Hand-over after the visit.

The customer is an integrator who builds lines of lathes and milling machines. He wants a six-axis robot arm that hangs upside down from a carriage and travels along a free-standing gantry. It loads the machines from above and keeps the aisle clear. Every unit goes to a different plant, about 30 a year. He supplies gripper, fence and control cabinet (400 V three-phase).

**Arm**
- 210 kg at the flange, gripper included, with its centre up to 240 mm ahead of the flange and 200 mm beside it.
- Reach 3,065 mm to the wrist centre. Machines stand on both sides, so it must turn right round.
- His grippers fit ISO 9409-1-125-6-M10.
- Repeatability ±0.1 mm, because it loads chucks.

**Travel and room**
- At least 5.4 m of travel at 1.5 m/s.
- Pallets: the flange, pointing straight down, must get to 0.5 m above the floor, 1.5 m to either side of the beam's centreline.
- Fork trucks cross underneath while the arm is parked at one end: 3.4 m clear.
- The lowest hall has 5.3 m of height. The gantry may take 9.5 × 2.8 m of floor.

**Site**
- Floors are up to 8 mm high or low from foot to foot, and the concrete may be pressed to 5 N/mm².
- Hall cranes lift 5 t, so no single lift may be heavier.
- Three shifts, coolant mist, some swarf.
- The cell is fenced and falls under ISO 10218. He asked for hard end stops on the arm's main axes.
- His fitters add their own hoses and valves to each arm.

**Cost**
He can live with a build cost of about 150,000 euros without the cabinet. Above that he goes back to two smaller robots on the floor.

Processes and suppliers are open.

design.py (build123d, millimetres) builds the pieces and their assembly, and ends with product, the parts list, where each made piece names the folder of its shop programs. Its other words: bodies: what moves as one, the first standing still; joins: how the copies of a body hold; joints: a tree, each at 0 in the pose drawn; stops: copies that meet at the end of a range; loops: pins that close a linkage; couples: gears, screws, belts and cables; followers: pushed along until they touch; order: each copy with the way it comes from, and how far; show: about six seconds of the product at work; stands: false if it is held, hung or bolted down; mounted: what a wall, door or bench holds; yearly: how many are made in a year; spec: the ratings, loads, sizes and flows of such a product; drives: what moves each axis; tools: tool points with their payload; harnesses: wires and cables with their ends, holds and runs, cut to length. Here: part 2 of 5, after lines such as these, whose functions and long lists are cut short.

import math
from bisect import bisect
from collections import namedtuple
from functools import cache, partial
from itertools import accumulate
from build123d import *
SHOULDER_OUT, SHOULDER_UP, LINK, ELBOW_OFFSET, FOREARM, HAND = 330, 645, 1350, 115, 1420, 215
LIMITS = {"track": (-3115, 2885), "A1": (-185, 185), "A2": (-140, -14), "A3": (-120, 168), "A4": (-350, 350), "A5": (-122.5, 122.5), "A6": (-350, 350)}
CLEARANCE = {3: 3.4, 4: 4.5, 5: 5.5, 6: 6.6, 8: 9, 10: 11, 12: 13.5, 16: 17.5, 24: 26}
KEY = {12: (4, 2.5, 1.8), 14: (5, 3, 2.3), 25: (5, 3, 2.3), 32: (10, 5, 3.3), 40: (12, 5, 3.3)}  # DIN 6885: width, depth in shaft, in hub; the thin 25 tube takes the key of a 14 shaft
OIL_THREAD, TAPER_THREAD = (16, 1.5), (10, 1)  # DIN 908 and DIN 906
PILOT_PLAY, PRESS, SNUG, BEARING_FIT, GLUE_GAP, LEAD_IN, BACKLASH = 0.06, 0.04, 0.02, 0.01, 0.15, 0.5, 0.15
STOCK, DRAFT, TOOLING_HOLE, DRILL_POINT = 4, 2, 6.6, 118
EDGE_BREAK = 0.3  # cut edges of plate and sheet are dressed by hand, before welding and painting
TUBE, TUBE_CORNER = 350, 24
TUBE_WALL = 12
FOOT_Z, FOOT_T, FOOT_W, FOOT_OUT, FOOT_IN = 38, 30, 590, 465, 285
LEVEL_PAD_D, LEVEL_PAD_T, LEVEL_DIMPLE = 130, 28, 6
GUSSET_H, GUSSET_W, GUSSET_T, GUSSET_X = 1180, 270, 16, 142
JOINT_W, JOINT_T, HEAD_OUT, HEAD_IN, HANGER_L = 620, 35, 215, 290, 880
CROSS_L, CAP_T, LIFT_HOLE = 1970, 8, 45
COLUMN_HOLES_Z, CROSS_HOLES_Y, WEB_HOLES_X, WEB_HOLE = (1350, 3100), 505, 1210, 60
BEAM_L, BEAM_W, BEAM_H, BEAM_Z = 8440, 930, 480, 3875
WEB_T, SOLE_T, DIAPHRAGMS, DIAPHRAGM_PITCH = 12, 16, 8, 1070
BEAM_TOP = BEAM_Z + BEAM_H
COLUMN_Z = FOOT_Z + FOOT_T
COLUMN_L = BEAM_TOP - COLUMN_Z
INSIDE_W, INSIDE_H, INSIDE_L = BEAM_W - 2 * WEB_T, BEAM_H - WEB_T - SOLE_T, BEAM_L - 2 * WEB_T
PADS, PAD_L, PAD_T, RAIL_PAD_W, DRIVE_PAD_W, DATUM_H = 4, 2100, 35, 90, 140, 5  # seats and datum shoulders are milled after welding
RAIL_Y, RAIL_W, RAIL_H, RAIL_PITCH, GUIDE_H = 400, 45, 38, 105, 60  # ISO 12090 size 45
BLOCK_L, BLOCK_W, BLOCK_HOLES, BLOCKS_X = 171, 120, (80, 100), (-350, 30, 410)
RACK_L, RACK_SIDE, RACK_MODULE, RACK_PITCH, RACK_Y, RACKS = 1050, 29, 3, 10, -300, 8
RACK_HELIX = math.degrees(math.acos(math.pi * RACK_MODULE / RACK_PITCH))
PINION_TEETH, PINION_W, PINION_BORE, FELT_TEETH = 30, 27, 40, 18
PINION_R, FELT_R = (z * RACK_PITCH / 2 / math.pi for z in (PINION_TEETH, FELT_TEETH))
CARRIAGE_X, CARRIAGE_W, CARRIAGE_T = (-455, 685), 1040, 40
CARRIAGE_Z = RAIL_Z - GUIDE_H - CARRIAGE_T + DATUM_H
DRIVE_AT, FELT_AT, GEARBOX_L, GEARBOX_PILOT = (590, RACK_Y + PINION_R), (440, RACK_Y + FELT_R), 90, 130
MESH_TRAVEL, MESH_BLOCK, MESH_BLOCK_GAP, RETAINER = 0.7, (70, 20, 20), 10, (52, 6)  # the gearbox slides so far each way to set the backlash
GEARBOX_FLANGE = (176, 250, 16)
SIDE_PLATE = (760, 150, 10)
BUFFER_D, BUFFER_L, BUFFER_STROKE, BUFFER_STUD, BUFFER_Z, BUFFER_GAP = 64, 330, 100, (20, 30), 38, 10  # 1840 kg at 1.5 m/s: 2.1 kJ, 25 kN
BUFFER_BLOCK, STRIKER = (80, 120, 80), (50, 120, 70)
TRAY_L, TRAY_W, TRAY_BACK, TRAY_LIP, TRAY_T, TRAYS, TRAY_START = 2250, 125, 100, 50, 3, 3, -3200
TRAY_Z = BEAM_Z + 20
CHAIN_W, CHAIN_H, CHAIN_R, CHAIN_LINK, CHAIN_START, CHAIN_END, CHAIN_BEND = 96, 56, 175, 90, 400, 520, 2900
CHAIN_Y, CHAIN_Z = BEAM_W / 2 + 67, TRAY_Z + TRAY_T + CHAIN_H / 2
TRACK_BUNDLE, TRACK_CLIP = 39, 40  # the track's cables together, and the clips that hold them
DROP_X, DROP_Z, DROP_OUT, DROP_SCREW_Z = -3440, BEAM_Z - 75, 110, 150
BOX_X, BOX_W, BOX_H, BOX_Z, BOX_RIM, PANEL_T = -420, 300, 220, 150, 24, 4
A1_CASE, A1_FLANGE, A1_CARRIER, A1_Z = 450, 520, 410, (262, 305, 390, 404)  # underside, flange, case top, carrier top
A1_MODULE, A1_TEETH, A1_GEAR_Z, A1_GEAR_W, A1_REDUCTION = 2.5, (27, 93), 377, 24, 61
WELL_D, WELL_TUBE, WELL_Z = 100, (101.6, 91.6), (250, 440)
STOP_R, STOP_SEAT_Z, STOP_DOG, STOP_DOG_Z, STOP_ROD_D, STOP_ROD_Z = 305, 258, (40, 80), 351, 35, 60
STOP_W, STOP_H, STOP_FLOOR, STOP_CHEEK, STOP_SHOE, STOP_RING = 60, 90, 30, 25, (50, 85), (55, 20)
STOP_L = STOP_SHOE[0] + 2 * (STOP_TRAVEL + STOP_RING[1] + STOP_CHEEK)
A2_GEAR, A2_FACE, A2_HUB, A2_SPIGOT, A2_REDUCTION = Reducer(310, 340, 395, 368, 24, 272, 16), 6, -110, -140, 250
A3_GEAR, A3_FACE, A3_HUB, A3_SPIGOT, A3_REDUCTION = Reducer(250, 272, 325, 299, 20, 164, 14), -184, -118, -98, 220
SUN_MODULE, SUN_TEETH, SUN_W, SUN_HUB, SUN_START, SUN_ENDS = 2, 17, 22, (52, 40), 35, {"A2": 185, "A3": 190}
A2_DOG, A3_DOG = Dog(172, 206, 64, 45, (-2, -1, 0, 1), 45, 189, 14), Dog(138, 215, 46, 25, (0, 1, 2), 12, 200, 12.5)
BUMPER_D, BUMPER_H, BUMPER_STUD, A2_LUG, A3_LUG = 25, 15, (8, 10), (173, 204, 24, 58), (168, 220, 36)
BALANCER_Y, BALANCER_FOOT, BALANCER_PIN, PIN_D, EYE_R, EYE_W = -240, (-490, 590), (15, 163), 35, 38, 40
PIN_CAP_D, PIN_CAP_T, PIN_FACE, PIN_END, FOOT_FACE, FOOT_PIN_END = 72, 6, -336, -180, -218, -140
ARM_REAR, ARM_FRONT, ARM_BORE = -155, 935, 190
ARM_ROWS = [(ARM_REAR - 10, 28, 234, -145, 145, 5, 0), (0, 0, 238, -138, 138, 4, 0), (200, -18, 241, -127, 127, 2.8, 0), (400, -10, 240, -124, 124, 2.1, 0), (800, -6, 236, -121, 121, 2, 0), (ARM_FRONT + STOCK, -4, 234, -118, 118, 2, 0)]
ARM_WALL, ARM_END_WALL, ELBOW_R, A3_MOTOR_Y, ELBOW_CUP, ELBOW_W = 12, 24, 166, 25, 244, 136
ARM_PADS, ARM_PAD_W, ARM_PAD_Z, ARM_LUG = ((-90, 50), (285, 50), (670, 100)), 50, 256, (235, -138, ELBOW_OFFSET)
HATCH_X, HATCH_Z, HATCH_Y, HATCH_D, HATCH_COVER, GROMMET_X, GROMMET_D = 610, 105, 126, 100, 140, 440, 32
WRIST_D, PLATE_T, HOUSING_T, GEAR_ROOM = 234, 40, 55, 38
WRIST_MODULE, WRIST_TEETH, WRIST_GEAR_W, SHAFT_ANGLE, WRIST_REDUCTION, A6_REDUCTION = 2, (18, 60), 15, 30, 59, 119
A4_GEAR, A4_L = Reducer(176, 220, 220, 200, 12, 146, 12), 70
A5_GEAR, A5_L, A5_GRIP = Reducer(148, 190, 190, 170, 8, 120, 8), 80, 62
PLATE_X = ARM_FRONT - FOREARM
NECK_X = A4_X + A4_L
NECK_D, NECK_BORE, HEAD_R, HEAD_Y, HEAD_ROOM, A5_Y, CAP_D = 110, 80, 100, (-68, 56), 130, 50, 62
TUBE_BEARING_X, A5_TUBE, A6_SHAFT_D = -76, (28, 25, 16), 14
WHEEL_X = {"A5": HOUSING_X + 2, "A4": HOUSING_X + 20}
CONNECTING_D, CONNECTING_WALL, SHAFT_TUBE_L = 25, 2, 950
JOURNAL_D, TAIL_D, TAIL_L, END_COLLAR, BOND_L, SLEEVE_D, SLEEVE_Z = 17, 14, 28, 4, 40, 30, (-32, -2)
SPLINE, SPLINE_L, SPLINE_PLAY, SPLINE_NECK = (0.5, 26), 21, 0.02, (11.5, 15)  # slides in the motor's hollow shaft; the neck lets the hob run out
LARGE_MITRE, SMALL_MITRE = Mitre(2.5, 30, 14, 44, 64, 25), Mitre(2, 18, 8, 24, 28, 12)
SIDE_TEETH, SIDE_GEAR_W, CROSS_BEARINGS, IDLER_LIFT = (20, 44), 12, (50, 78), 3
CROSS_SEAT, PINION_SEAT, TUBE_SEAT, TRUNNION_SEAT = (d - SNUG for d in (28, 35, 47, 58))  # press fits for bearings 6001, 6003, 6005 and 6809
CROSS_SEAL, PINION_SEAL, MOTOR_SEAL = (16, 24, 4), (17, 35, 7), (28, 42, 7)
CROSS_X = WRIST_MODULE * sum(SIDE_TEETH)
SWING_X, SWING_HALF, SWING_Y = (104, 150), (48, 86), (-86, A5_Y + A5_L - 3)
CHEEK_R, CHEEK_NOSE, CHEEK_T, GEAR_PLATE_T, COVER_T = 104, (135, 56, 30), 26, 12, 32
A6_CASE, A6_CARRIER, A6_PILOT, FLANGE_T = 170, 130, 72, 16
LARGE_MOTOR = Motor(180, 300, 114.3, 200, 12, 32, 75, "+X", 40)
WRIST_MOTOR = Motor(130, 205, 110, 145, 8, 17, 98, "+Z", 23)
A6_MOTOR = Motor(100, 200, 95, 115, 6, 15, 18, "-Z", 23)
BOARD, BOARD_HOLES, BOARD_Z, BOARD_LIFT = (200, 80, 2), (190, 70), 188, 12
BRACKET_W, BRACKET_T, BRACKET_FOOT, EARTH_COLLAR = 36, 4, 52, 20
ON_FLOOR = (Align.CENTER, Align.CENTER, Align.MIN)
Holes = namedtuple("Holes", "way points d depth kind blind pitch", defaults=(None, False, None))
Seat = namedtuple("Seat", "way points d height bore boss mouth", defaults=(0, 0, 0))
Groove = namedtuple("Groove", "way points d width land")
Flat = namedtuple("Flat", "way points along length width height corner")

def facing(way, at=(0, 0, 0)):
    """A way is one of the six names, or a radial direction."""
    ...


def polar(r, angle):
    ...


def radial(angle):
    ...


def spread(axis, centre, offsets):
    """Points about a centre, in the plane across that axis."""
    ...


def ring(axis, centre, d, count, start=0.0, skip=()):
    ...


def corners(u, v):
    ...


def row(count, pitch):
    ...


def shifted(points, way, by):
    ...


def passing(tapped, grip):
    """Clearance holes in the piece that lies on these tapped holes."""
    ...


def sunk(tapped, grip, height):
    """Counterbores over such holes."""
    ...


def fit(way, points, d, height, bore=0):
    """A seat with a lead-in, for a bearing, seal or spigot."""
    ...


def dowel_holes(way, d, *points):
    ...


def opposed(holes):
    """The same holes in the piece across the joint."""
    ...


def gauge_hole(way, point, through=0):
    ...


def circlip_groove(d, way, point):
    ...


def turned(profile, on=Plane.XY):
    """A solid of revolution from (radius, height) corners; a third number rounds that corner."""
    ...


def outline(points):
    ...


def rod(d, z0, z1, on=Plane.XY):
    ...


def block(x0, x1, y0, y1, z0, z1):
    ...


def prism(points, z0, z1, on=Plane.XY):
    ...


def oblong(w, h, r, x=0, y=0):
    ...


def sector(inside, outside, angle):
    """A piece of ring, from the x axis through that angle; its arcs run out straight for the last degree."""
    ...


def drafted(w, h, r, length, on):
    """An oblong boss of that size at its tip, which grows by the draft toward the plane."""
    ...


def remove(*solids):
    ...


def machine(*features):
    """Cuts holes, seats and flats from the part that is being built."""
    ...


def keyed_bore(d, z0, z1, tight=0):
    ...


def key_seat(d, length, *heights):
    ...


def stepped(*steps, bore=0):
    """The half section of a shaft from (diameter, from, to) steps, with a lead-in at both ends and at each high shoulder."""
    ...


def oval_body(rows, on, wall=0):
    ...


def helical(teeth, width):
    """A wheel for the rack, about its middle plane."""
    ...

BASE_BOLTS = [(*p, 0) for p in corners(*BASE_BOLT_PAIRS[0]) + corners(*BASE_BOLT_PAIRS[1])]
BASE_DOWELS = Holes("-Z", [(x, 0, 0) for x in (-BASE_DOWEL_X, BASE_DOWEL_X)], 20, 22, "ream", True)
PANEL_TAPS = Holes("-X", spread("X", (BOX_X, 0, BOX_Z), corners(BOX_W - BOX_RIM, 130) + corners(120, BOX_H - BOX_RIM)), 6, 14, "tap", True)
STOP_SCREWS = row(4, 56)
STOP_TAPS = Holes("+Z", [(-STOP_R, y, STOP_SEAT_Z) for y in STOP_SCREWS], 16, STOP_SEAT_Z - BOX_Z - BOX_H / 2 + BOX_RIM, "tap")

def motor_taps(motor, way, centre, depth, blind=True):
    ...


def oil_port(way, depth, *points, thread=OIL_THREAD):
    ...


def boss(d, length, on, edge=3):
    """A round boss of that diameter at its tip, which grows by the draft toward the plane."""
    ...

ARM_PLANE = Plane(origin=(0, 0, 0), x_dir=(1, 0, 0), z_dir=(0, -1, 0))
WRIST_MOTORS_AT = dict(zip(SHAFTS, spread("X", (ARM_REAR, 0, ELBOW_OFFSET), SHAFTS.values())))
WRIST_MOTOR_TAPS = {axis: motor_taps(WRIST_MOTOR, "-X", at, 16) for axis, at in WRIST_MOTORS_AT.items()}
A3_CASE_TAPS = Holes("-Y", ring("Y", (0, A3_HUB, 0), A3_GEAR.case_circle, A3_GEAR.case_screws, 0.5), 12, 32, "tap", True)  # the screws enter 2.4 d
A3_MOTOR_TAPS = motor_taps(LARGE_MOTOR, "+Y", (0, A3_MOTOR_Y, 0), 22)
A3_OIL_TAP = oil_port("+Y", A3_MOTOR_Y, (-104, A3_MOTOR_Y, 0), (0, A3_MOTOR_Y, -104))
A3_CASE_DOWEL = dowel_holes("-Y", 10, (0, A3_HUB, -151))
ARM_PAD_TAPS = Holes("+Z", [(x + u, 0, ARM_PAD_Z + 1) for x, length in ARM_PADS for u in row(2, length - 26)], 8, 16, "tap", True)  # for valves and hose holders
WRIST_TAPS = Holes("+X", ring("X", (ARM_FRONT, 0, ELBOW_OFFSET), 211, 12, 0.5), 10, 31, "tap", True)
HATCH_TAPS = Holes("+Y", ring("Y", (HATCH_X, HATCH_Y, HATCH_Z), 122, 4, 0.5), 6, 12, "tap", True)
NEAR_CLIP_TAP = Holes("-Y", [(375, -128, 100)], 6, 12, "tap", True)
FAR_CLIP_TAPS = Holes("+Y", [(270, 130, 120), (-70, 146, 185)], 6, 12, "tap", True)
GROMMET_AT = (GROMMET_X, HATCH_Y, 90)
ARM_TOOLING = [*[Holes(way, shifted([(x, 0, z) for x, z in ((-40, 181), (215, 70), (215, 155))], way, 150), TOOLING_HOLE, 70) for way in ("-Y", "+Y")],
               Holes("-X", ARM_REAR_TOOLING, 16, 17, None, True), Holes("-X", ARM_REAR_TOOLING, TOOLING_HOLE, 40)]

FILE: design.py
ARM_CUTS = [Seat("-Y", [(0, A3_HUB, 0)], 2 * ELBOW_R + 6, 8, 240), fit("-Y", [(0, A3_SPIGOT + 1, 0)], A3_GEAR.case, A3_SPIGOT - A3_HUB + 1, 240), Seat("-Y", NEAR_CLIP_TAP.points, 34, STOCK + 1),
            Seat("-Y", [(-135, -141.5, 150)], 120, STOCK), Seat("-X", [(-ELBOW_R, -50, 0)], 150, STOCK + 1),  # feet to stand on in the mill
            Seat("+Y", [(0, A3_MOTOR_Y, 0)], 236, STOCK + 1, 96), fit("+Y", [(0, -12, 0)], LARGE_MOTOR.pilot, A3_MOTOR_Y + 12, 96),
            Seat("+Y", [(HATCH_X, HATCH_Y, HATCH_Z)], HATCH_COVER + 8, STOCK + 1, HATCH_D - 10), Seat("+Y", FAR_CLIP_TAPS.points, 34, STOCK + 1), Seat("+Y", [GROMMET_AT], 56, STOCK + 1),
            Flat("-X", [(ARM_REAR, 0, 166)], "+Y", 330, 164, 16, 10), fit("-X", shifted(WRIST_MOTORS_AT.values(), "+X", 8), WRIST_MOTOR.pilot, 8, 50),
            Seat("+X", [(ARM_FRONT, 0, ELBOW_OFFSET)], 250, STOCK + 1, 170), fit("+X", [(ARM_FRONT - 42, 0, ELBOW_OFFSET)], ARM_BORE, 42, 170),
            A3_CASE_TAPS, A3_CASE_DOWEL, ARM_PAD_TAPS, A3_MOTOR_TAPS, A3_OIL_TAP, WRIST_TAPS, HATCH_TAPS, NEAR_CLIP_TAP, FAR_CLIP_TAPS, *WRIST_MOTOR_TAPS.values(), Holes("+Y", [GROMMET_AT], GROMMET_D, 30)]


@cache
def arm_skin():
    face, cup = A3_HUB - STOCK, ELBOW_CUP / 2
    with BuildPart() as skin:
        add(oval_body(ARM_ROWS, ARM_PLANE))
        add(prism([(ARM_REAR - 3, -160), (ARM_REAR - 9, 0), (ARM_REAR - 3, 160), (1000, 160), (1000, -160)], -100, 300), mode=Mode.INTERSECT)
        remove(turned([(0, face + 1), (ELBOW_R + 2, face + 1), (ELBOW_R + 30, face - 40), (0, face - 40)], facing("+Y")))
        add(turned([(0, face), (ELBOW_R, face), (ELBOW_R + 4, 0), (cup + 22, 60, 80), (cup + 16, ELBOW_W, 5), (0, ELBOW_W)], facing("+Y")))
        add(boss(HATCH_COVER, 70, facing("+Y", (HATCH_X, HATCH_Y + STOCK - 70, HATCH_Z))))
        for way in ("-Y", "+Y"):
            add([drafted(length, 40, 5, ARM_PAD_W / 2, facing(way, (x, 0, ARM_PAD_Z - 20))) for x, length in ARM_PADS])
        add(drafted(70, 36, 12, 30, facing("-Y", shifted([ARM_LUG], "+Y", 30)[0])))
        for way, points, d in (("-Y", NEAR_CLIP_TAP.points, 26), ("+Y", FAR_CLIP_TAPS.points, 26), ("+Y", [GROMMET_AT], 48)):
            add([boss(d, 36, facing(way, p), 2) for p in shifted(points, way, STOCK - 36)])
        remove(turned([(0, -1), (51, -1), (53, A3_MOTOR_Y + STOCK), (cup, A3_MOTOR_Y + STOCK, 3), (cup + 5, 170), (0, 170)], facing("+Y")))
        # The A3 gear's oil room is flattened under the wrist's shafts.
        remove(turned([(0, -170), (134, -170), (131, 0, 4), (0, 0)], facing("+Y")) & prism([(-170, -150), (0, -150), (0, 122), (-170, 126)], -150, 150, Plane.YZ))
        add([boss(24, 10, facing("-Y", (x, 0, z))) for x, _, z in A3_MOTOR_TAPS.points])
    return skin.part


@cache
def arm_rooms():
    on_axis = facing("+X", (0, 0, ELBOW_OFFSET))
    with BuildPart() as room:
        add(oval_body(ARM_ROWS, ARM_PLANE, ARM_WALL))
        add(turned([(0, ARM_REAR + ARM_END_WALL), (220, ARM_REAR + ARM_END_WALL), (220, ARM_FRONT - 300), (85, ARM_FRONT - 16), (0, ARM_FRONT - 16)], on_axis), mode=Mode.INTERSECT)
        remove(turned([(0, -170), (ELBOW_R + 18, -170), (ELBOW_R + 18, -108), (ELBOW_R - 4, -84, 6), (0, -84)], facing("+Y")), rod(288, -100, 170, facing("+Y")) & block(-150, 150, -170, 170, -150, 137))
        remove(*[rod(26, -24, 10, facing(h.way, p)) for h in (NEAR_CLIP_TAP, FAR_CLIP_TAPS) for p in h.points])
        remove(rod(HATCH_COVER, -22, 10, facing("+Y", (HATCH_X, HATCH_Y, HATCH_Z))))
        add(rod(ARM_BORE - 2 * STOCK, ARM_FRONT - 60, ARM_FRONT + 10, on_axis))
        add([rod(60, -12, 40, facing("+X", p)) for p in WRIST_MOTORS_AT.values()])
        add(rod(HATCH_D, 60, HATCH_Y + STOCK + 1, facing("+Y", (HATCH_X, 0, HATCH_Z))))
    return [room.part]


def make_forearm():
    with BuildPart() as part:
        add(arm_skin())
        remove(*arm_rooms())
        machine(*ARM_TOOLING, *ARM_CUTS)
    return part.part


# ================================================================ wrist housing and swing frame, about the wrist's centre
NECK_TAPS = Holes("-X", ring("X", (NECK_X, 0, 0), A4_GEAR.carrier_circle, A4_GEAR.carrier_screws, 0.5), 10, 18, "tap", True)
A5_CASE_TAPS = Holes("+Y", ring("Y", (0, A5_Y, 0), A5_GEAR.case_circle, A5_GEAR.case_screws, 0.5), 10, 21, "tap", True)
A5_CARRIER_TAPS = Holes("+Y", ring("Y", (0, A5_Y + A5_L, 0), A5_GEAR.carrier_circle, A5_GEAR.carrier_screws, 0.5), 10, 20, "tap", True)
TRUNNION_D, TRUNNION_Y, NECK_PILOT, HEAD_FLOOR = 45, SWING_Y[0] - 7, 90, -44
NECK_DOWEL, A5_CASE_DOWEL = dowel_holes("-X", 8, (NECK_X, 0, -A4_GEAR.carrier_circle / 2)), dowel_holes("+Y", 8, (-A5_GEAR.case_circle / 2, A5_Y, 0))
A4_GAUGE_R, A5_GAUGE_X, A6_GAUGE_R = (A4_GEAR.carrier + A4_GEAR.case) / 4, A5_GEAR.case_circle / 2, 73
CROSS_GROOVE = circlip_groove(28, "-Y", (0, -CROSS_BEARINGS[1] - 8, 0))
CAP_X = HEAD_R - 6
HEAD_OIL_TAPS = [oil_port(way, 10, *shifted([(0, 0, 0)], way, HEAD_R + 1), thread=TAPER_THREAD) for way in ("+Z", "-Z")]  # each gear room has a filler and a drain
WRIST_TOOLING = [Holes("-X", spread("X", (NECK_X - STOCK, 0, 0), [polar(80, angle) for angle in row(3, 30)]), TOOLING_HOLE, 40)]


def oil_ways(ports, depth):
    return [*ports, *[Holes(port.way, port.points, 8, depth) for port in ports]]


WRIST_CUTS = [Seat("+Y", [(0, A5_Y, 0)], A5_GEAR.case, 8, HEAD_ROOM - 6, mouth=HEAD_Y[1] - A5_Y),
              Seat("-Y", [(0, TRUNNION_Y, 0)], 70, STOCK + 1), Seat("-Y", [(0, SWING_Y[0], 0)], 90, 7, boss=TRUNNION_D, mouth=7), Seat("-Y", [(0, SWING_Y[0] + 2, 0)], 94, 2, boss=49),
              fit("-Y", [(0, -CROSS_BEARINGS[0], 0)], CROSS_SEAT, -CROSS_BEARINGS[0] - TRUNNION_Y), CROSS_GROOVE,
              Seat("-X", [(NECK_X, 0, 0)], A4_GEAR.case + 10, STOCK + 1, NECK_BORE - 6), fit("-X", [(NECK_X + 5, 0, 0)], NECK_PILOT, 5, NECK_BORE - 6),
              Seat("+X", [(CAP_X, 0, 0)], CAP_D + 18, 8, 44), fit("+X", [(50, 0, 0)], CAP_D, CAP_X - 50, 44), Seat("+X", [(TUBE_BEARING_X, 0, 0)], TUBE_SEAT, 22),
              Seat("+X", [(TUBE_BEARING_X + 10, 0, 0)], TUBE_SEAT + LEAD_IN, 12, TUBE_SEAT),  # a step leads the bearing in, where no chamfer mill reaches
              NECK_TAPS, NECK_DOWEL, A5_CASE_TAPS, A5_CASE_DOWEL, Holes("-Y", [(0, -CROSS_BEARINGS[0], 0)], CROSS_SEAL[1], 7, "ream"),
              gauge_hole("-X", (NECK_X, 0, A4_GAUGE_R), 16), *oil_ways(HEAD_OIL_TAPS, 38)]


@cache
def wrist_skin():
    near, far = HEAD_Y
    with BuildPart() as skin:
        add(turned([(0, NECK_X - STOCK), (A4_GEAR.carrier / 2, NECK_X - STOCK), (A4_GEAR.carrier / 2, NECK_X + 24, 6), (NECK_D / 2 + 2, NECK_X + 48, 25), (NECK_D / 2 - 2, -70), (0, -70)], facing("+X")))
        add(turned([(0, TRUNNION_Y - STOCK), (27, TRUNNION_Y - STOCK), (30, near - 8, 5), (HEAD_R - 4, near, 16), (HEAD_R + 1, 0), (HEAD_R - 1, far), (0, far)], facing("+Y")))
        add([drafted(18, 40, 3, 11, facing(way, (NECK_X + 5, 0, A4_GAUGE_R - 9))) for way in ("-Y", "+Y")])  # the ear for the gauge pin
        add(prism([(NECK_X - 2, -100), (NECK_X - STOCK + 0.1, 0), (NECK_X - 2, 100), (150, 100), (150, -100)], -150, 150), mode=Mode.INTERSECT)
    return skin.part


@cache
def wrist_rooms():
    with BuildPart() as room:
        add(turned([(0, HEAD_FLOOR), (HEAD_ROOM / 2, HEAD_FLOOR, 10), (HEAD_ROOM / 2, HEAD_Y[1] + 1), (0, HEAD_Y[1] + 1)], facing("+Y")))
        add(turned([(0, NECK_X - 10), (NECK_BORE / 2, NECK_X - 10), (NECK_BORE / 2, -115, 15), (19, -92, 5), (19, 0), (26, 0), (26, HEAD_R + 10), (0, HEAD_R + 10)], facing("+X")))
    return [room.part]


def make_wrist_housing():
    with BuildPart() as part:
        add(wrist_skin())
        remove(*wrist_rooms())
        machine(*WRIST_TOOLING, *WRIST_CUTS)
    return part.part


def cheek_outline(y, inset=0):
    """Round about A5, and tapering to a blunt nose beside the A6 gear."""
    x, z, r = CHEEK_NOSE
    lean = math.degrees(math.atan2(z, x) + math.acos((CHEEK_R - r) / math.hypot(x, z)))
    big, r = CHEEK_R - inset, r - inset
    edges = [Edge.make_three_point_arc(polar(big, lean), (-big, 0), polar(big, -lean)), Edge.make_line((x + r, -z), (x + r, z))]
    for side in (-1, 1):
        nose = [Vector(x, side * z) + Vector(polar(r, side * a)) for a in (lean, lean / 2, 0)]
        edges += [Edge.make_line(polar(big, side * lean), nose[0]), Edge.make_three_point_arc(*nose)]
    return Plane.XZ.offset(-y) * Wire(edges)


def cheek_body(y, way, height):
    """A cheek from its joint face outward, with stock on that face and a crowned rim."""
    rim = [(-3, 0), (height - 14, 1), (height - 7, 4), (height - 2, 10), (height, 18)]
    return Solid.make_loft([cheek_outline(y + way * h, inset) for h, inset in rim], True)


COVER_Y = SWING_Y[0] - GEAR_PLATE_T
CHEEK_TAPS = Holes("+Y", [(x, SWING_Y[1], s * z) for x, z in ((118, 14), (136, 36), (136, 62)) for s in (-1, 1)], 10, 20, "tap", True)
CHEEK_DOWELS = dowel_holes("+Y", 10, *[(117, SWING_Y[1], z) for z in (-46, 46)])
A5_CARRIER_DOWELS = dowel_holes("-Y", 10, *ring("Y", (0, A5_Y + A5_L, 0), A5_GEAR.carrier_circle, 2, 0.5))
A6_CASE_DOWEL = dowel_holes("+X", 8, (SWING_X[1], 76, 0))
SWING_OIL_TAPS = [oil_port(way, 10, *shifted([(CROSS_X + 10, 0, 0)], way, SWING_HALF[1]), thread=TAPER_THREAD) for way in ("+Z", "-Z")]
COVER_OIL_TAPS = oil_port("-Y", 8, *[(0, COVER_Y - COVER_T, z) for z in (-68, 68)], thread=TAPER_THREAD)._replace(blind=False)
COVER_RECESS = (170, 56, 20, 25, 0)
GEAR_PLATE_TAPS = Holes("-Y", [(x, SWING_Y[0], s * z) for x, z in ((115, 34), (134, 52)) for s in (-1, 1)], 8, 18, "tap", True)
COVER_TAPS = Holes("-Y", [(x, COVER_Y, s * z) for x, z in ((-76, 44), (30, 83), (148, 32)) for s in (-1, 1)], 6, GEAR_PLATE_T, "tap")
A6_CASE_TAPS = Holes("+X", ring("X", (SWING_X[1], 0, 0), 152, 8, 0.5), 8, 16, "tap", True)
IDLER_HOLE = Holes("-Y", [(CROSS_X / 2, COVER_Y, 0)], 10, GEAR_PLATE_T, "ream")
CHEEK_GRIP, COVER_GRIP = 14, 17
CHEEK_GAUGE = gauge_hole("+Y", (A5_GAUGE_X, SWING_Y[1] + CHEEK_T, 0), CHEEK_T)
CHEEK_RIM_CUTS = [Seat("-Y", [(0, SWING_Y[1], 0)], 370, STOCK, boss=A5_GEAR.carrier - 8), sunk(CHEEK_TAPS, CHEEK_GRIP, 13)]
CHEEK_HUB_CUTS = [Seat("-Y", [(0, SWING_Y[1] + 3, 0)], A5_GEAR.carrier, 3 + STOCK, mouth=3), sunk(A5_CARRIER_TAPS, CHEEK_GRIP, 10)]
CHEEK_CUTS = [*CHEEK_RIM_CUTS, *CHEEK_HUB_CUTS, CHEEK_GAUGE, A5_CARRIER_DOWELS, passing(A5_CARRIER_TAPS, CHEEK_GRIP), passing(CHEEK_TAPS, CHEEK_GRIP), opposed(CHEEK_DOWELS)]
COVER_CUTS = [Flat("+Y", [(30, COVER_Y, 0)], "+X", 300, 236, STOCK, 10), sunk(COVER_TAPS, COVER_GRIP, 16), passing(COVER_TAPS, COVER_GRIP), COVER_OIL_TAPS]
GEAR_PLATE_CUTS = [fit("+Y", [(0, TRUNNION_Y, 0)], TRUNNION_SEAT, 7), Seat("+Y", [(0, TRUNNION_Y - 1, 0)], 53, 1), IDLER_HOLE,
                   Holes("-Y", [(x, COVER_Y, 0) for x in (0, CROSS_X)], CROSS_SEAL[1], GEAR_PLATE_T, "ream"), passing(GEAR_PLATE_TAPS, GEAR_PLATE_T), COVER_TAPS]
SWING_PROFILE = [(SWING_X[0], -SWING_HALF[0]), (CROSS_X, -SWING_HALF[1]), (SWING_X[1], -SWING_HALF[1]), (SWING_X[1], SWING_HALF[1]), (CROSS_X, SWING_HALF[1]), (SWING_X[0], SWING_HALF[0])]
SWING_CUTS = [fit("+X", [(SWING_X[0] + 3, 0, 0)], A6_PILOT, SWING_X[1] - SWING_X[0] - 3), fit("-Y", [(CROSS_X, -CROSS_BEARINGS[0], 0)], CROSS_SEAT, -CROSS_BEARINGS[0] - SWING_Y[0]),
              Holes("-Y", [(CROSS_X, -CROSS_BEARINGS[0], 0)], CROSS_SEAL[1], 18, "ream"), CHEEK_TAPS, CHEEK_DOWELS, GEAR_PLATE_TAPS, A6_CASE_TAPS, A6_CASE_DOWEL, *oil_ways(SWING_OIL_TAPS, 52)]


def cheek_skin():
    return cheek_body(SWING_Y[1], 1, CHEEK_T)


def make_swing_cheek():
    with BuildPart() as part:
        add(cheek_skin())
        machine(*CHEEK_CUTS)
    return part.part


def cover_skin():
    recess = Solid.extrude_taper(Plane.XZ.offset(COVER_T - COVER_Y) * outline(oblong(*COVER_RECESS)), (0, 2, 0), 30)
    return cheek_body(COVER_Y, -1, COVER_T) - recess


def cover_room():
    with BuildPart() as room:
        add(Solid.make_loft([cheek_outline(COVER_Y - h, inset) for h, inset in ((-3, 9), (COVER_T - 14, 11), (COVER_T - 8, 19))], True))
        remove(*[turned([(0, -5), (10, -5), (11, COVER_T), (0, COVER_T)], facing("-Y", p)) for p in COVER_TAPS.points])
    return room.part


def make_gear_cover():
    with BuildPart() as part:
        add(cover_skin())
        remove(cover_room())
        machine(*COVER_CUTS)
    return part.part


def make_gear_plate():
    with BuildPart() as part:
        extrude(Face(cheek_outline(COVER_Y)), GEAR_PLATE_T, dir=(0, 1, 0))
        machine(*GEAR_PLATE_CUTS)
    return part.part


def make_swing_housing():
    with BuildPart() as part:
        add(prism(SWING_PROFILE, -SWING_Y[1], -SWING_Y[0], Plane.XZ))
        machine(*SWING_CUTS)
    return part.part


# ================================================================ plates and bent sheet
# A plate lies on z = 0. Its cut-outs are (x, y, diameter) or outlines.
Plate = namedtuple("Plate", "outline thickness cutouts machined", defaults=((), ()))
# Bent sheet: the corners of its outer face in y and z, turning left at each, and its length about x = 0.
Folded = namedtuple("Folded", "path thickness length holes")

LEVEL_POINTS = [(x, y) for x in (-FOOT_W / 2 + 52, FOOT_W / 2 - 52) for y in (-FOOT_OUT + 52, FOOT_IN - 52)]
ANCHOR_POINTS = [(0, -FOOT_OUT + 70), (-FOOT_W / 2 + 52, -90), (FOOT_W / 2 - 52, -90)]
HEAD_Y0 = (HEAD_IN - HEAD_OUT) / 2
HEAD_OUTLINE = oblong(JOINT_W, HEAD_IN + HEAD_OUT, 12, 0, HEAD_Y0)
HEAD_BOLTS, JACK_POINTS = ([(x, y + HEAD_Y0) for x, y in corners(u, v)] for u, v in ((540, 400), (440, 440)))
HANGER_BOLTS = [(x, y) for x in (-255, 255) for y in row(4, 230)]
RAIL_XS, RACK_XS = row(PAD_L // RAIL_PITCH, RAIL_PITCH), row(8, RACK_L / 8)
RACK_SCREW_Y = RACK_MODULE - RACK_SIDE + 10
DRIVE_PAD_Y = RAIL_Y + RACK_Y + 5 - DRIVE_PAD_W / 2
RAIL_TAPS = Holes("-Z", [(x, 0, 0) for x in RAIL_XS], 12, 20, "tap", True)
RACK_TAPS = Holes("-Z", [(x + u, RAIL_Y + RACK_Y + RACK_SCREW_Y, 0) for x in row(RACKS // PADS, RACK_L) for u in RACK_XS], 8, 18, "tap", True)
RACK_DOWEL_XS = row(2, 0.75 * RACK_L)
RACK_DOWELS = dowel_holes("-Z", 8, *[(x + u, RAIL_Y + RACK_Y + RACK_SCREW_Y, 0) for x in row(RACKS // PADS, RACK_L) for u in RACK_DOWEL_XS])
# Each pad's middle and width, and the two shoulders of the land that rail and rack are pushed against.
PAD_SECTIONS = {"Rail pad": (0, RAIL_PAD_W, -RAIL_PAD_W / 2, -RAIL_W / 2), "Drive pad": (DRIVE_PAD_Y, DRIVE_PAD_W, RAIL_W / 2, RAIL_Y + RACK_Y + RACK_MODULE - RACK_SIDE)}
TRACK_GAUGE = (300, -352)
PAD_HOLES = {"Rail pad": [RAIL_TAPS], "Drive pad": [RAIL_TAPS, RACK_TAPS, gauge_hole("-Z", (TRACK_GAUGE[0] - PAD_L / 2, TRACK_GAUGE[1] + RAIL_Y, -DATUM_H))]}
RACK_SEAT = Holes("+Z", [(x + u, RACK_SCREW_Y, 0) for x in row(RACKS, RACK_L) for u in RACK_XS], 8, 0)
PINION_BLANK = stepped((round(2 * (PINION_R + RACK_MODULE) - 0.3, 1), -PINION_W / 2, PINION_W / 2), bore=PINION_BORE)
TRAY_XS, TRAY_SCREWS, TRAY_SCREW_Z = [TRAY_START + (k + 0.5) * TRAY_L for k in range(TRAYS)], row(4, 680), 84
DROP_SCREWS = row(2, 110)
BUFFER_X = LIMITS["track"][1] + CARRIAGE_X[1] + BUFFER_GAP
BEAM_EARTH_AT = (DROP_X + 200, BEAM_W / 2, BEAM_TOP - 60)

BLOCK_TAPS = Holes("-Z", [(x, y, -GUIDE_H) for x, y in corners(*BLOCK_HOLES)], 12, 22, "tap")
BLOCK_POINTS = [(x, y) for y in (-RAIL_Y, RAIL_Y) for x in BLOCKS_X]
CARRIAGE_BLOCKS = BLOCK_TAPS._replace(points=[(x + u, y + v, CARRIAGE_T - DATUM_H) for x, y in BLOCK_POINTS for u, v in corners(*BLOCK_HOLES)])
# The blocks beside the rack lie against the inner edge of their seat; the others follow their rail.
BLOCK_SEATS, BLOCK_GRIP = Flat("+Z", [(sum(CARRIAGE_X) / 2, y, CARRIAGE_T - DATUM_H) for y in (-RAIL_Y - 2, RAIL_Y)], "+X", CARRIAGE_X[1] - CARRIAGE_X[0] + 30, BLOCK_W + 4, DATUM_H, 10), 21
BASE_TAPS = Holes("-Z", BASE_BOLTS, 24, CARRIAGE_T, "tap")
GEARBOX_TAPS = Holes("-Z", spread("Z", (*DRIVE_AT, 0), [(x, y) for x in row(3, 64) for y in row(2, 216)]), 12, 22, "tap", True)
MESH_BLOCK_AT = (DRIVE_AT[0], DRIVE_AT[1] + GEARBOX_FLANGE[1] / 2 + MESH_BLOCK_GAP + MESH_BLOCK[1] / 2, 0)
MESH_BLOCK_SEAT = Holes("-Z", [(x, 0, 0) for x in row(2, 44)], 8, 18, "tap", True)
MESH_BLOCK_TAPS = MESH_BLOCK_SEAT._replace(points=spread("Z", MESH_BLOCK_AT, [p[:2] for p in MESH_BLOCK_SEAT.points]))
MESH_BLOCK_HOLES = [Holes("+Y", [(0, MESH_BLOCK[1] / 2, -MESH_BLOCK[2] / 2)], 8, MESH_BLOCK[1], "tap"), passing(MESH_BLOCK_SEAT, MESH_BLOCK[2])]
STRIKER_XS = (CARRIAGE_X[0] + BUFFER_L + STRIKER[0] / 2, CARRIAGE_X[1] - BUFFER_L - STRIKER[0] / 2)
STRIKER_TAPS = Holes("+Z", [(x, y, CARRIAGE_T) for x in STRIKER_XS for y in (-40, 40)], 16, 24, "tap", True)
DRIVER_X = CHAIN_END - 50
DRIVER_TAPS = Holes("-Z", [(DRIVER_X + x, CARRIAGE_W / 2 - 25, 0) for x in row(3, 90)], 10, 20, "tap", True)
FELT_TAP = Holes("+Z", [(*FELT_AT, CARRIAGE_T)], 10, CARRIAGE_T, "tap")
CARRIAGE_BRACKET_TAPS = Holes("-Z", [(470, y, 0) for y in (290, 310)], 6, 14, "tap", True)
SIDE_PLATE_X = CARRIAGE_X[0] + SIDE_PLATE[0] / 2
SIDE_PLATE_TAPS = Holes("-Y", [(SIDE_PLATE_X + x, -CARRIAGE_W / 2, CARRIAGE_T / 2 + 4) for x in row(4, 220)], 8, 16, "tap", True)
CARRIAGE_CUTS = [sunk(CARRIAGE_BLOCKS, BLOCK_GRIP, CARRIAGE_T - DATUM_H - BLOCK_GRIP), fit("-Z", [(*DRIVE_AT, CARRIAGE_T + 0.5)], GEARBOX_PILOT + 2 * MESH_TRAVEL, CARRIAGE_T + 0.5, GEARBOX_PILOT - 10),
                 BLOCK_SEATS, passing(CARRIAGE_BLOCKS, BLOCK_GRIP), MESH_BLOCK_TAPS, gauge_hole("-Z", (*TRACK_GAUGE, 0), CARRIAGE_T),
                 BASE_TAPS, BASE_DOWELS, GEARBOX_TAPS, STRIKER_TAPS, DRIVER_TAPS, FELT_TAP, CARRIAGE_BRACKET_TAPS, SIDE_PLATE_TAPS]
CARRIAGE_TOOLING = [Holes("-Z", [(x, y, 0) for x in (-400, 480) for y in (-120, 120)], TOOLING_HOLE, CARRIAGE_T)]


def square(w, h):
    return [p[:2] for p in oblong(w, h, 0)]


def bolt_holes(points, size):
    return [Holes("-Z", [(*p, 0) for p in points], CLEARANCE[size], JOINT_T)]


def dog_plate(dog, gear):
    seat = Holes("+Z", [(*polar(gear.case_circle / 2, dog.angle / 2 + a), 0) for a in row(len(dog.screws), 360 / gear.case_screws)], 12, 0)
    ends = [Holes(radial(a + turn), [(*polar(dog.buffer_r, a), dog.buffer_z)], BUMPER_STUD[0], BUMPER_STUD[1] + 3, "tap", True) for a, turn in ((0, -90), (dog.angle, 90))]
    return Plate(sector(*dog[:3]), dog.thickness, (), [*ends, passing(seat, dog.thickness)] + [sunk(seat, dog.grip, dog.thickness - dog.grip)] * (dog.grip < dog.thickness))


STOP_GAP, STOP_BORE = STOP_L - 2 * STOP_CHEEK, STOP_ROD_D + 0.5
STOP_HALF = [(STOP_L / 2, 0), (STOP_L / 2, STOP_H), (STOP_GAP / 2, STOP_H), (STOP_GAP / 2, STOP_FLOOR, 2)]
STOP_SEAT, STOP_GRIP = Holes("+Y", [(x, 0, STOP_W / 2) for x in STOP_SCREWS], STOP_TAPS.d, 0), 13
SHOE_Z = STOP_FLOOR + 2 - STOP_ROD_Z
SHOE_HOLE = Holes("+X", [(STOP_SHOE[0] / 2, 0, 0)], STOP_BORE, STOP_SHOE[0])
MOTOR_SOCKET_AT, DATA_SOCKET_AT, EARTH_AT = (50, -48, 0), (-45, -48, 0), (-98, -48, 0)
MOTOR_SOCKET_TAPS = Holes("-Z", spread("Z", MOTOR_SOCKET_AT, corners(103, 32)), 4, PANEL_T, "tap")  # size 16 B housing
DATA_SOCKET_TAPS = Holes("-Z", spread("Z", DATA_SOCKET_AT, corners(24, 24)), 3, PANEL_T, "tap")
EARTH_TAP = Holes("-Z", [EARTH_AT], 8, PANEL_T, "tap")
STANDOFF_HOLES = Holes("-Z", spread("Z", (0, BOARD_Z - BOX_Z, 0), corners(*BOARD_HOLES)), 4.2, PANEL_T)

PLATES = {
    "Connector panel": Plate(oblong(BOX_W, BOX_H, 20), PANEL_T, [(y, z - BOX_Z, CLEARANCE[6]) for _, y, z in PANEL_TAPS.points] + [oblong(82, 35, 2, *MOTOR_SOCKET_AT[:2]), (*DATA_SOCKET_AT[:2], 21)],
                             [MOTOR_SOCKET_TAPS, DATA_SOCKET_TAPS, EARTH_TAP, STANDOFF_HOLES]),

    "Hatch cover": Plate(oblong(HATCH_COVER, HATCH_COVER, HATCH_COVER / 2 - 2), PANEL_T, [(x - HATCH_X, z - HATCH_Z, CLEARANCE[6]) for x, _, z in HATCH_TAPS.points]),
    "Foot plate": Plate(oblong(FOOT_W, FOOT_IN + FOOT_OUT, 30, 0, (FOOT_IN - FOOT_OUT) / 2), FOOT_T, [(0, 0, 120)],
                        [Holes("-Z", [(*p, 0) for p in LEVEL_POINTS], 24, FOOT_T, "tap"), Holes("-Z", [(*p, 0) for p in ANCHOR_POINTS], CLEARANCE[24], FOOT_T)]),
    "Gusset": Plate([(0, 0), (GUSSET_W, 0), (GUSSET_W, 30), (20, GUSSET_H), (0, GUSSET_H)], GUSSET_T),
    "Head plate": Plate(HEAD_OUTLINE, JOINT_T, (), [*bolt_holes(HEAD_BOLTS, 24), Holes("-Z", [(*p, 0) for p in JACK_POINTS], 16, JOINT_T, "tap")]),
    "Portal plate": Plate(HEAD_OUTLINE, JOINT_T, (), bolt_holes(HEAD_BOLTS, 24)),
    "Hanger plate": Plate(oblong(JOINT_W, HANGER_L, 12), JOINT_T, (), bolt_holes(HANGER_BOLTS, 24)),
    "Beam pad": Plate(oblong(JOINT_W, HANGER_L, 12), JOINT_T, (), [Holes("-Z", [(*p, 0) for p in HANGER_BOLTS], 24, JOINT_T, "tap")]),
    "Crosspiece cap": Plate(oblong(TUBE, TUBE, TUBE_CORNER), CAP_T),
    "Front web": Plate(square(BEAM_L, BEAM_H), WEB_T, [(x, 0, WEB_HOLE) for x in (-WEB_HOLES_X, WEB_HOLES_X)]),
    "Rear web": Plate(square(BEAM_L, BEAM_H), WEB_T, [(x, 0, WEB_HOLE) for x in (-WEB_HOLES_X, WEB_HOLES_X)],
                      [Holes("-Z", [(x + u, TRAY_Z + TRAY_SCREW_Z - BEAM_Z - BEAM_H / 2, 0) for x in TRAY_XS for u in TRAY_SCREWS] + [(DROP_X + u, DROP_Z + DROP_SCREW_Z - BEAM_Z - BEAM_H / 2, 0) for u in DROP_SCREWS], 8, WEB_T, "tap"),
                       Holes("-Z", [(BEAM_EARTH_AT[0], BEAM_EARTH_AT[2] - BEAM_Z - BEAM_H / 2, 0)], 8, WEB_T, "tap")]),
    "Top flange": Plate(square(BEAM_L, INSIDE_W), WEB_T),
    "Bottom flange": Plate(square(BEAM_L, INSIDE_W), SOLE_T),
    "Beam end": Plate(square(INSIDE_W, INSIDE_H), WEB_T),
    "Diaphragm": Plate(oblong(INSIDE_W, INSIDE_H, 40), WEB_T, [oblong(560, 220, 100)]),
    "Carriage plate": Plate(oblong(CARRIAGE_X[1] - CARRIAGE_X[0], CARRIAGE_W, 10, sum(CARRIAGE_X) / 2), CARRIAGE_T, [(*DRIVE_AT, GEARBOX_PILOT - 8)], CARRIAGE_TOOLING + CARRIAGE_CUTS),
    "A1 stop bracket": Plate([(-STOP_L / 2, 0), *STOP_HALF, *[(-x, *rest) for x, *rest in STOP_HALF[:0:-1]]], STOP_W, (),
                             [sunk(STOP_SEAT, STOP_GRIP, STOP_FLOOR - STOP_GRIP), passing(STOP_SEAT, STOP_GRIP), *[Holes(way, shifted([(0, STOP_ROD_Z, STOP_W / 2)], way, STOP_L / 2), STOP_BORE, STOP_CHEEK) for way in ("+X", "-X")]]),
    "A2 stop dog": dog_plate(A2_DOG, A2_GEAR),
    "A3 stop dog": dog_plate(A3_DOG, A3_GEAR),
    "Side plate": Plate(oblong(*SIDE_PLATE[:2], 8), SIDE_PLATE[2], [(x, 16 - SIDE_PLATE[1] / 2, 10) for x in row(4, 220)] + [oblong(130, 16, 6, x, -10) for x in (-130, 30, 190)]),
}

DRIVER_OUT, DRIVER_T, DRIVER_L = BEAM_W / 2 + TRAY_W + 22, 6, 300
DRIVER_TOP = CHAIN_Z + 2 * CHAIN_R + CHAIN_H / 2 + DRIVER_T - CARRIAGE_Z
DRIVER_CHAIN_HOLES = Holes("+Z", [(CHAIN_END + 30 - DRIVER_X, CHAIN_Y + v, DRIVER_TOP) for v in (-38, 38)], CLEARANCE[6], DRIVER_T)
DRIVER_CLIP_TAP = Holes("+Y", [(-110, DRIVER_OUT, 200)], 6, DRIVER_T, "tap")
DROP_CLIP_TAP = Holes("+Y", [(35, DROP_OUT, 48)], 6, DRIVER_T, "tap")
TRAY_TIES = row(3, 750)
TRAY_TIE_HOLES = Holes("-Z", [(x, CHAIN_Y - BEAM_W / 2 + v, 0) for x in TRAY_TIES for v in row(2, TRACK_BUNDLE + 21)], 14, TRAY_T)  # beside the bundle, which lies on the bridge between them
TRAY_CHAIN_HOLES = Holes("-Z", [(CHAIN_START + 30 - TRAY_XS[1], CHAIN_Y - BEAM_W / 2 + v, 0) for v in (-38, 38)], CLEARANCE[6], TRAY_T)


def clip_bracket(height):
    """An angle with two screws in its foot and a cable clip's thread in its upright."""
    return Folded([(0, height + 14), (0, 0), (BRACKET_FOOT - 10, 0)], BRACKET_T, BRACKET_W,
                  [Holes("-Z", [(x, 28, 0) for x in (-10, 10)], CLEARANCE[6], BRACKET_T), Holes("-Y", [(0, 0, height)], 6, BRACKET_T, "tap")])


BRACKET_HEIGHTS = {"Base bracket": 125, "Elbow bracket": 84}
FOLDED = {
    "Cable tray": Folded([(0, TRAY_BACK), (0, 0), (TRAY_W, 0), (TRAY_W, TRAY_LIP)], TRAY_T, TRAY_L - 2, [Holes("-Y", [(x, 0, TRAY_SCREW_Z) for x in TRAY_SCREWS], CLEARANCE[8], TRAY_T), TRAY_CHAIN_HOLES, TRAY_TIE_HOLES]),
    "Chain driver": Folded([(CARRIAGE_W / 2 - 45, -DRIVER_T), (DRIVER_OUT, -DRIVER_T), (DRIVER_OUT, DRIVER_TOP), (BEAM_W / 2 + 14, DRIVER_TOP)], DRIVER_T, DRIVER_L,
                           [passing(DRIVER_TAPS._replace(points=shifted(DRIVER_TAPS.points, "-X", DRIVER_X)), DRIVER_T), DRIVER_CHAIN_HOLES, DRIVER_CLIP_TAP]),
    "Drop bracket": Folded([(0, DROP_SCREW_Z + 20), (0, 0), (DROP_OUT, 0), (DROP_OUT, 70)], DRIVER_T, 150, [Holes("-Y", [(x, 0, DROP_SCREW_Z) for x in DROP_SCREWS], CLEARANCE[8], DRIVER_T), DROP_CLIP_TAP]),
    **{name: clip_bracket(height) for name, height in BRACKET_HEIGHTS.items()},
}
BEND_RADIUS = 1.5  # thicknesses


def make_plate(name):
    plate = PLATES[name]
    with BuildPart() as part:
        with BuildSketch():
            add(outline(plate.outline))
            for cutout in plate.cutouts:
                if isinstance(cutout, list):
                    add(outline(cutout), mode=Mode.SUBTRACT)
                else:
                    with Locations(cutout[:2]):
                        Circle(cutout[2] / 2, mode=Mode.SUBTRACT)
        extrude(amount=plate.thickness, dir=(0, 0, 1))
        chamfer(part.faces().filter_by(Plane.XY).edges(), EDGE_BREAK)
        machine(*plate.machined)
    return part.part


def make_folded(name):
    path, t, length, holes = FOLDED[name]
    lefts = [Vector(a[1] - b[1], b[0] - a[0]).normalized() * t for a, b in zip(path, path[1:])]
    inner = [tuple(Vector(p) + sum(lefts[max(k - 1, 0):k + 1], Vector()))[:2] for k, p in enumerate(path)]
    bent = lambda points, r: [points[0], *[(*p, r) for p in points[1:-1]], points[-1]]
    with BuildPart() as part:
        with BuildSketch(Plane.YZ):
            add(outline(bent(path, (BEND_RADIUS + 1) * t) + bent(inner, BEND_RADIUS * t)[::-1]))
        extrude(amount=length / 2, both=True)
        cut = part.faces().filter_by(Plane.YZ) + part.faces().filter_by(lambda face: math.isclose(face.area, t * length))
        chamfer(cut.edges().filter_by(lambda edge: not math.isclose(edge.length, t)), EDGE_BREAK)
        machine(*holes)
    return part.part


# ================================================================ gantry and track
COLUMN_HOLES = [Holes(way, shifted([(0, 0, z - COLUMN_Z) for z in COLUMN_HOLES_Z], way, TUBE / 2), LIFT_HOLE, TUBE_WALL) for way in ("+X", "-X")]
CROSS_HOLES = [Holes(way, shifted([(0, 0, CROSS_L / 2 + y) for y in (-CROSS_HOLES_Y, CROSS_HOLES_Y)], way, TUBE / 2), LIFT_HOLE, TUBE_WALL) for way in ("+X", "-X")]
BUFFER_TAP = Holes("+X", [(STRIKER[0] / 2, 0, BUFFER_Z)], BUFFER_STUD[0], STRIKER[0], "tap")
STRIKER_HOLES = Holes("+Z", [(0, y, STRIKER[2]) for y in (-40, 40)], CLEARANCE[STRIKER_TAPS.d], STRIKER[2])
LEVEL_PAD = [(0, 0), (LEVEL_PAD_D / 2 - 1, 0), (LEVEL_PAD_D / 2, 1), (LEVEL_PAD_D / 2, LEVEL_PAD_T - 2), (LEVEL_PAD_D / 2 - 2, LEVEL_PAD_T), (0, LEVEL_PAD_T)]
LEVEL_SEAT = Seat("+Z", [(0, 0, LEVEL_PAD_T - LEVEL_DIMPLE)], 26, LEVEL_DIMPLE)


def make_tube(length, holes):
    with BuildPart() as part:
        with BuildSketch():
            RectangleRounded(TUBE, TUBE, TUBE_CORNER)
            RectangleRounded(TUBE - 2 * TUBE_WALL, TUBE - 2 * TUBE_WALL, TUBE_CORNER - TUBE_WALL, mode=Mode.SUBTRACT)
        extrude(amount=length)
        machine(*holes)
    return part.part


def make_column():
    return make_tube(COLUMN_L, COLUMN_HOLES)


def make_crosspiece():
    return make_tube(CROSS_L, CROSS_HOLES)


def make_pad(name):
    middle, width, *shoulders = PAD_SECTIONS[name]
    with BuildPart() as part:
        with Locations((0, middle)):
            Box(PAD_L, width, PAD_T, align=ON_FLOOR)
        add(block(-PAD_L / 2, PAD_L / 2, *shoulders, -DATUM_H, 0))
        machine(*PAD_HOLES[name], *[RACK_DOWELS] * (name == "Drive pad"))
    return part.part


def make_mesh_block():
    with BuildPart() as part:
        Box(*MESH_BLOCK, align=(Align.CENTER, Align.CENTER, Align.MAX))
        machine(*MESH_BLOCK_HOLES)
    return part.part


def make_stop_shoe():
    with BuildPart() as part:
        with Locations((0, 0, SHOE_Z)):
            Box(STOP_SHOE[0], STOP_W, STOP_SHOE[1], align=ON_FLOOR)
        machine(SHOE_HOLE)
    return part.part


def make_levelling_pad():
    with BuildPart() as part:
        add(turned(LEVEL_PAD))
        machine(LEVEL_SEAT)
    return part.part


def make_buffer_block():
    with BuildPart() as part:
        Box(*BUFFER_BLOCK, align=(Align.MIN, Align.CENTER, Align.CENTER))
    return part.part


def make_striker():
    with BuildPart() as part:
        Box(*STRIKER, align=ON_FLOOR)
        machine(STRIKER_HOLES, BUFFER_TAP)
    return part.part


def make_rack():
    """The pitch line lies on y = 0, and the teeth point to +y."""
    lean, flare = math.tan(math.radians(RACK_HELIX)), math.tan(math.radians(20)) / math.cos(math.radians(RACK_HELIX))
    half, root, back, end = RACK_PITCH / 4 + BACKLASH / 2, -1.25 * RACK_MODULE, RACK_MODULE - RACK_SIDE, RACKS * RACK_L / 2 - RACK_PITCH / 2
    gap = [(side * (half + y * flare), y) for side, y in ((-1, RACK_MODULE), (-1, root), (1, root), (1, RACK_MODULE))]
    teeth = [(x + u, y) for x in row(RACKS * RACK_L // RACK_PITCH - 1, RACK_PITCH) for u, y in gap]
    section = outline([(end, RACK_MODULE), (end, back), (-end, back), (-end, RACK_MODULE), *teeth])
    with BuildPart() as part:
        add(Solid.extrude(Pos(-lean * RACK_SIDE / 2, 0, 0) * section, (lean * RACK_SIDE, 0, RACK_SIDE)))
        machine(sunk(RACK_SEAT, 20, RACK_SIDE - 20), passing(RACK_SEAT, 20), Holes("-Z", [(x + u, RACK_SCREW_Y, 0) for x in row(RACKS, RACK_L) for u in RACK_DOWEL_XS], RACK_DOWELS.d, RACK_SIDE, "ream"))
    return part.part


def make_track_pinion():
    with BuildPart() as part:
        add(helical(PINION_TEETH, PINION_W + 4))
        add(turned(PINION_BLANK), mode=Mode.INTERSECT)
        keyed_bore(PINION_BORE, -PINION_W / 2, PINION_W / 2)
    return part.part


def rail_section(play=0.0):
    w = RAIL_W / 2 + play
    side = [(w, 0), (w, -9 - play), (w - 6, -15 - play), (w - 6, -21 + play), (w, -26 + play), (w, -33 - play), (w - 5, -RAIL_H - play)]
    return side + [(-y, z) for y, z in side[::-1]]


def make_rail():
    taps = RAIL_TAPS._replace(points=[(x, 0, 0) for x in row(PADS * len(RAIL_XS), RAIL_PITCH)])
    with BuildPart() as part:
        add(prism(rail_section(), *row(2, PADS * PAD_L), Plane.YZ))
        machine(sunk(taps, 23, RAIL_H), passing(taps, 23))
    return part.part


def make_guide_block():
    with BuildPart() as part:
        add([block(-BLOCK_L / 2, BLOCK_L / 2, -43, 43, 1 - GUIDE_H, -9.5), block(-64, 64, -BLOCK_W / 2, BLOCK_W / 2, -GUIDE_H, BLOCK_TAPS.depth - GUIDE_H)])
        add(rod(10, 0, BLOCK_L / 2 + 13, facing("+X", (0, 0, 11 - GUIDE_H))))
        remove(prism(rail_section(0.05), -BLOCK_L, BLOCK_L, Plane.YZ))
        machine(BLOCK_TAPS)
    return part.part


def make_buffer():
    """Barrel, rod and button in one"""
    (d, length), barrel, button = BUFFER_STUD, BUFFER_L - BUFFER_STROKE - 20, BUFFER_L - 20
    with BuildPart() as part:
        add(turned([(0, -length), (d / 2, -length), (d / 2, 0), (BUFFER_D / 2, 0), (BUFFER_D / 2, barrel, 2), (10, barrel), (10, button), (24, button), (24, BUFFER_L, 3), (0, BUFFER_L)]))
    return part.part


# ================================================================ shafts, gears and other turned pieces, along z
# teeth: module, count, from, to, and the play of a spline; keyway: the bore that is broached.
Turned = namedtuple("Turned", "profile machined teeth keyway", defaults=((), None, None))


def tip(module, teeth):
    return module * (teeth + 2)


def wheel(module, teeth, width, bore, hub=()):
    return Turned(stepped(*hub, (tip(module, teeth), 0, width), bore=bore), (), (module, teeth, 0, width), bore if bore in KEY else None)


def pinion_shaft(axis):
    start = WHEEL_X[axis] - PLATE_X
    teeth = (WRIST_MODULE, WRIST_TEETH[0], start, start + WRIST_GEAR_W)
    steps = (TAIL_D + PRESS, SLEEVE_Z[1] - TAIL_L, SLEEVE_Z[1]), (JOURNAL_D + BEARING_FIT, SLEEVE_Z[1], PLATE_T), (22, PLATE_T, start), (tip(*teeth[:2]), *teeth[2:])
    return Turned(stepped(*steps), [key_seat(TAIL_D, 20, SLEEVE_Z[1] - TAIL_L / 2), PINION_GROOVE], teeth)


def splined(steps, *machined):
    """A shaft whose first step begins with the spline for a motor."""
    start, (neck, length) = steps[0][1], SPLINE_NECK
    return Turned(stepped(*steps), [*machined, Groove("-Z", [(0, 0, start + SPLINE_L + length)], neck, length, tip(*SPLINE))], (*SPLINE, start, start + SPLINE_L, SPLINE_PLAY))


PINION_BEARINGS, REAR_END_L = (PLATE_T - 30, PLATE_T - 10), SPLINE_L + SPLINE_NECK[1] + END_COLLAR
TUBE_WHEEL, TUBE_SHOULDER = WHEEL_X["A5"] + WRIST_GEAR_W / 2, WHEEL_X["A5"] + WRIST_GEAR_W
A6_SHAFT_X, A6_BEARING_X, MITRE_KEY, LARGE_MITRE_KEY = (PLATE_X - 16, -14), (-36, -31), 21.5, 46
TUBE_NOSE_D, TUBE_NOSE_X = A5_TUBE[1] - PILOT_PLAY, A6_BEARING_X[0] - 3  # relieved, so that the mitre gear's fit doesn't pinch the bearing inside
SEAL_SLEEVE_BORE = SMALL_MITRE.bore + BEARING_FIT - SNUG  # the spacers that the cross shafts' seals run on are hard, ground and pressed on oil-tight
SIDE_GEAR_Y = IDLER_LIFT - 0.5 - COVER_Y
SIDE_KEY = SIDE_GEAR_Y + SIDE_GEAR_W / 2
IDLER_BEARINGS, THIN_SHOULDER = (IDLER_LIFT, IDLER_LIFT + 6), 14.5
PINION_GROOVE, SIDE_GROOVE = circlip_groove(JOURNAL_D, "-Z", (0, 0, PINION_BEARINGS[0])), circlip_groove(12, "+Z", (0, 0, SIDE_GEAR_Y + SIDE_GEAR_W))
IDLER_GROOVE, IDLER_PIN_GROOVE = circlip_groove(21, "+Z", (0, 0, SIDE_GEAR_W / 2 - 0.5)), circlip_groove(IDLER_HOLE.d, "-Z", (0, 0, -GEAR_PLATE_T))
ON_PLATE = lambda z, offsets: spread("Z", (0, 0, z), offsets)
A6_MOTOR_TAPS = motor_taps(A6_MOTOR, "-Z", (0, 0, -3), 14)
A4_CASE_TAPS = Holes("-Z", ring("Z", (0, 0, 0), A4_GEAR.case_circle, A4_GEAR.case_screws, skip=(1, 5, 7, 11)), 10, 22, "tap", True)
HOUSING_SEAT = A4_CASE_TAPS._replace(points=shifted(A4_CASE_TAPS.points, "+Z", HOUSING_T - 3))
WRIST_SCREWS = [(y, z - ELBOW_OFFSET) for _, y, z in WRIST_TAPS.points]
WRIST_DOWELS = [polar(104, a) for a in (180 + SHAFT_ANGLE, -SHAFT_ANGLE)]
PLATE_DOWELS, A4_CASE_DOWEL = dowel_holes("+Z", 8, *ON_PLATE(PLATE_T, WRIST_DOWELS)), dowel_holes("+Z", 8, (*polar(A4_GAUGE_R, -SHAFT_ANGLE), HOUSING_T - 3))
HOUSING_OIL_TAPS = [oil_port(radial(a), 10, (*polar(WRIST_D / 2, a), HOUSING_T / 2), thread=TAPER_THREAD) for a in (SHAFT_ANGLE, 180 + SHAFT_ANGLE)]
FLANGE_DOWEL = dowel_holes("-Z", 8, (-55, 0, 0))
FLANGE_SEAT = Holes("+Z", ring("Z", (0, 0, 0), 99, 12, 0.5), 8, 16, "tap", True)
PIN_CAP_SEAT = Holes("+Z", ring("Z", (0, 0, 0), 54, 4, 0.5), 6, 0)

TURNED = {
    "A1 pinion": wheel(A1_MODULE, A1_TEETH[0], A1_GEAR_W, LARGE_MOTOR.shaft, [(SUN_HUB[0], SUN_START - LARGE_MOTOR.reach + A1_GEAR_W, 0)]),
    "Pinion retainer": Turned(stepped((RETAINER[0], 0, RETAINER[1]), bore=CLEARANCE[12])),
    "A1 stop rod": Turned(stepped((STOP_ROD_D, *row(2, STOP_L + 12))), [circlip_groove(STOP_ROD_D, way, (0, 0, z)) for way, z in zip(("-Z", "+Z"), row(2, STOP_L + 1))]),
    "Cable tube": Turned(stepped((WELL_D, WELL_Z[0], A1_Z[3]), (WELL_D - GLUE_GAP, A1_Z[3], WELL_Z[1]), bore=WELL_TUBE[1])),
    "Balancer pin": Turned(stepped((PIN_D - 0.03, PIN_FACE - PIN_END, 0), (PIN_CAP_D, 0, PIN_CAP_T)), [passing(PIN_CAP_SEAT, PIN_CAP_T)]),
    "Foot pin": Turned(stepped((PIN_D + PRESS, FOOT_FACE - FOOT_PIN_END, 0), (PIN_D - 0.03, 0, EYE_W + 4), (54, EYE_W + 4, EYE_W + 12)),
                       [Holes("+Z", [(0, 0, EYE_W + 12)], 12, 18, "tap", True)]),  # the thread takes a puller
    "Rear shaft end": splined([(tip(*SPLINE), 0, REAR_END_L - END_COLLAR), (CONNECTING_D, REAR_END_L - END_COLLAR, REAR_END_L), (CONNECTING_D - 2 * CONNECTING_WALL - GLUE_GAP, REAR_END_L, REAR_END_L + BOND_L)]),
    "Coupling sleeve": Turned(stepped((SLEEVE_D, SLEEVE_Z[0] - BOND_L, SLEEVE_Z[1]), bore=TAIL_D), [fit("-Z", [(0, 0, SLEEVE_Z[0])], CONNECTING_D + GLUE_GAP, BOND_L, TAIL_D)], keyway=TAIL_D),
    "Bearing spacer": Turned(stepped((22, PINION_BEARINGS[0] + 10, PINION_BEARINGS[1]), bore=JOURNAL_D + 0.2)),
    "A4 pinion shaft": pinion_shaft("A4"),
    "A5 pinion shaft": pinion_shaft("A5"),
    "A4 wheel": wheel(WRIST_MODULE, WRIST_TEETH[1], WRIST_GEAR_W, 40),
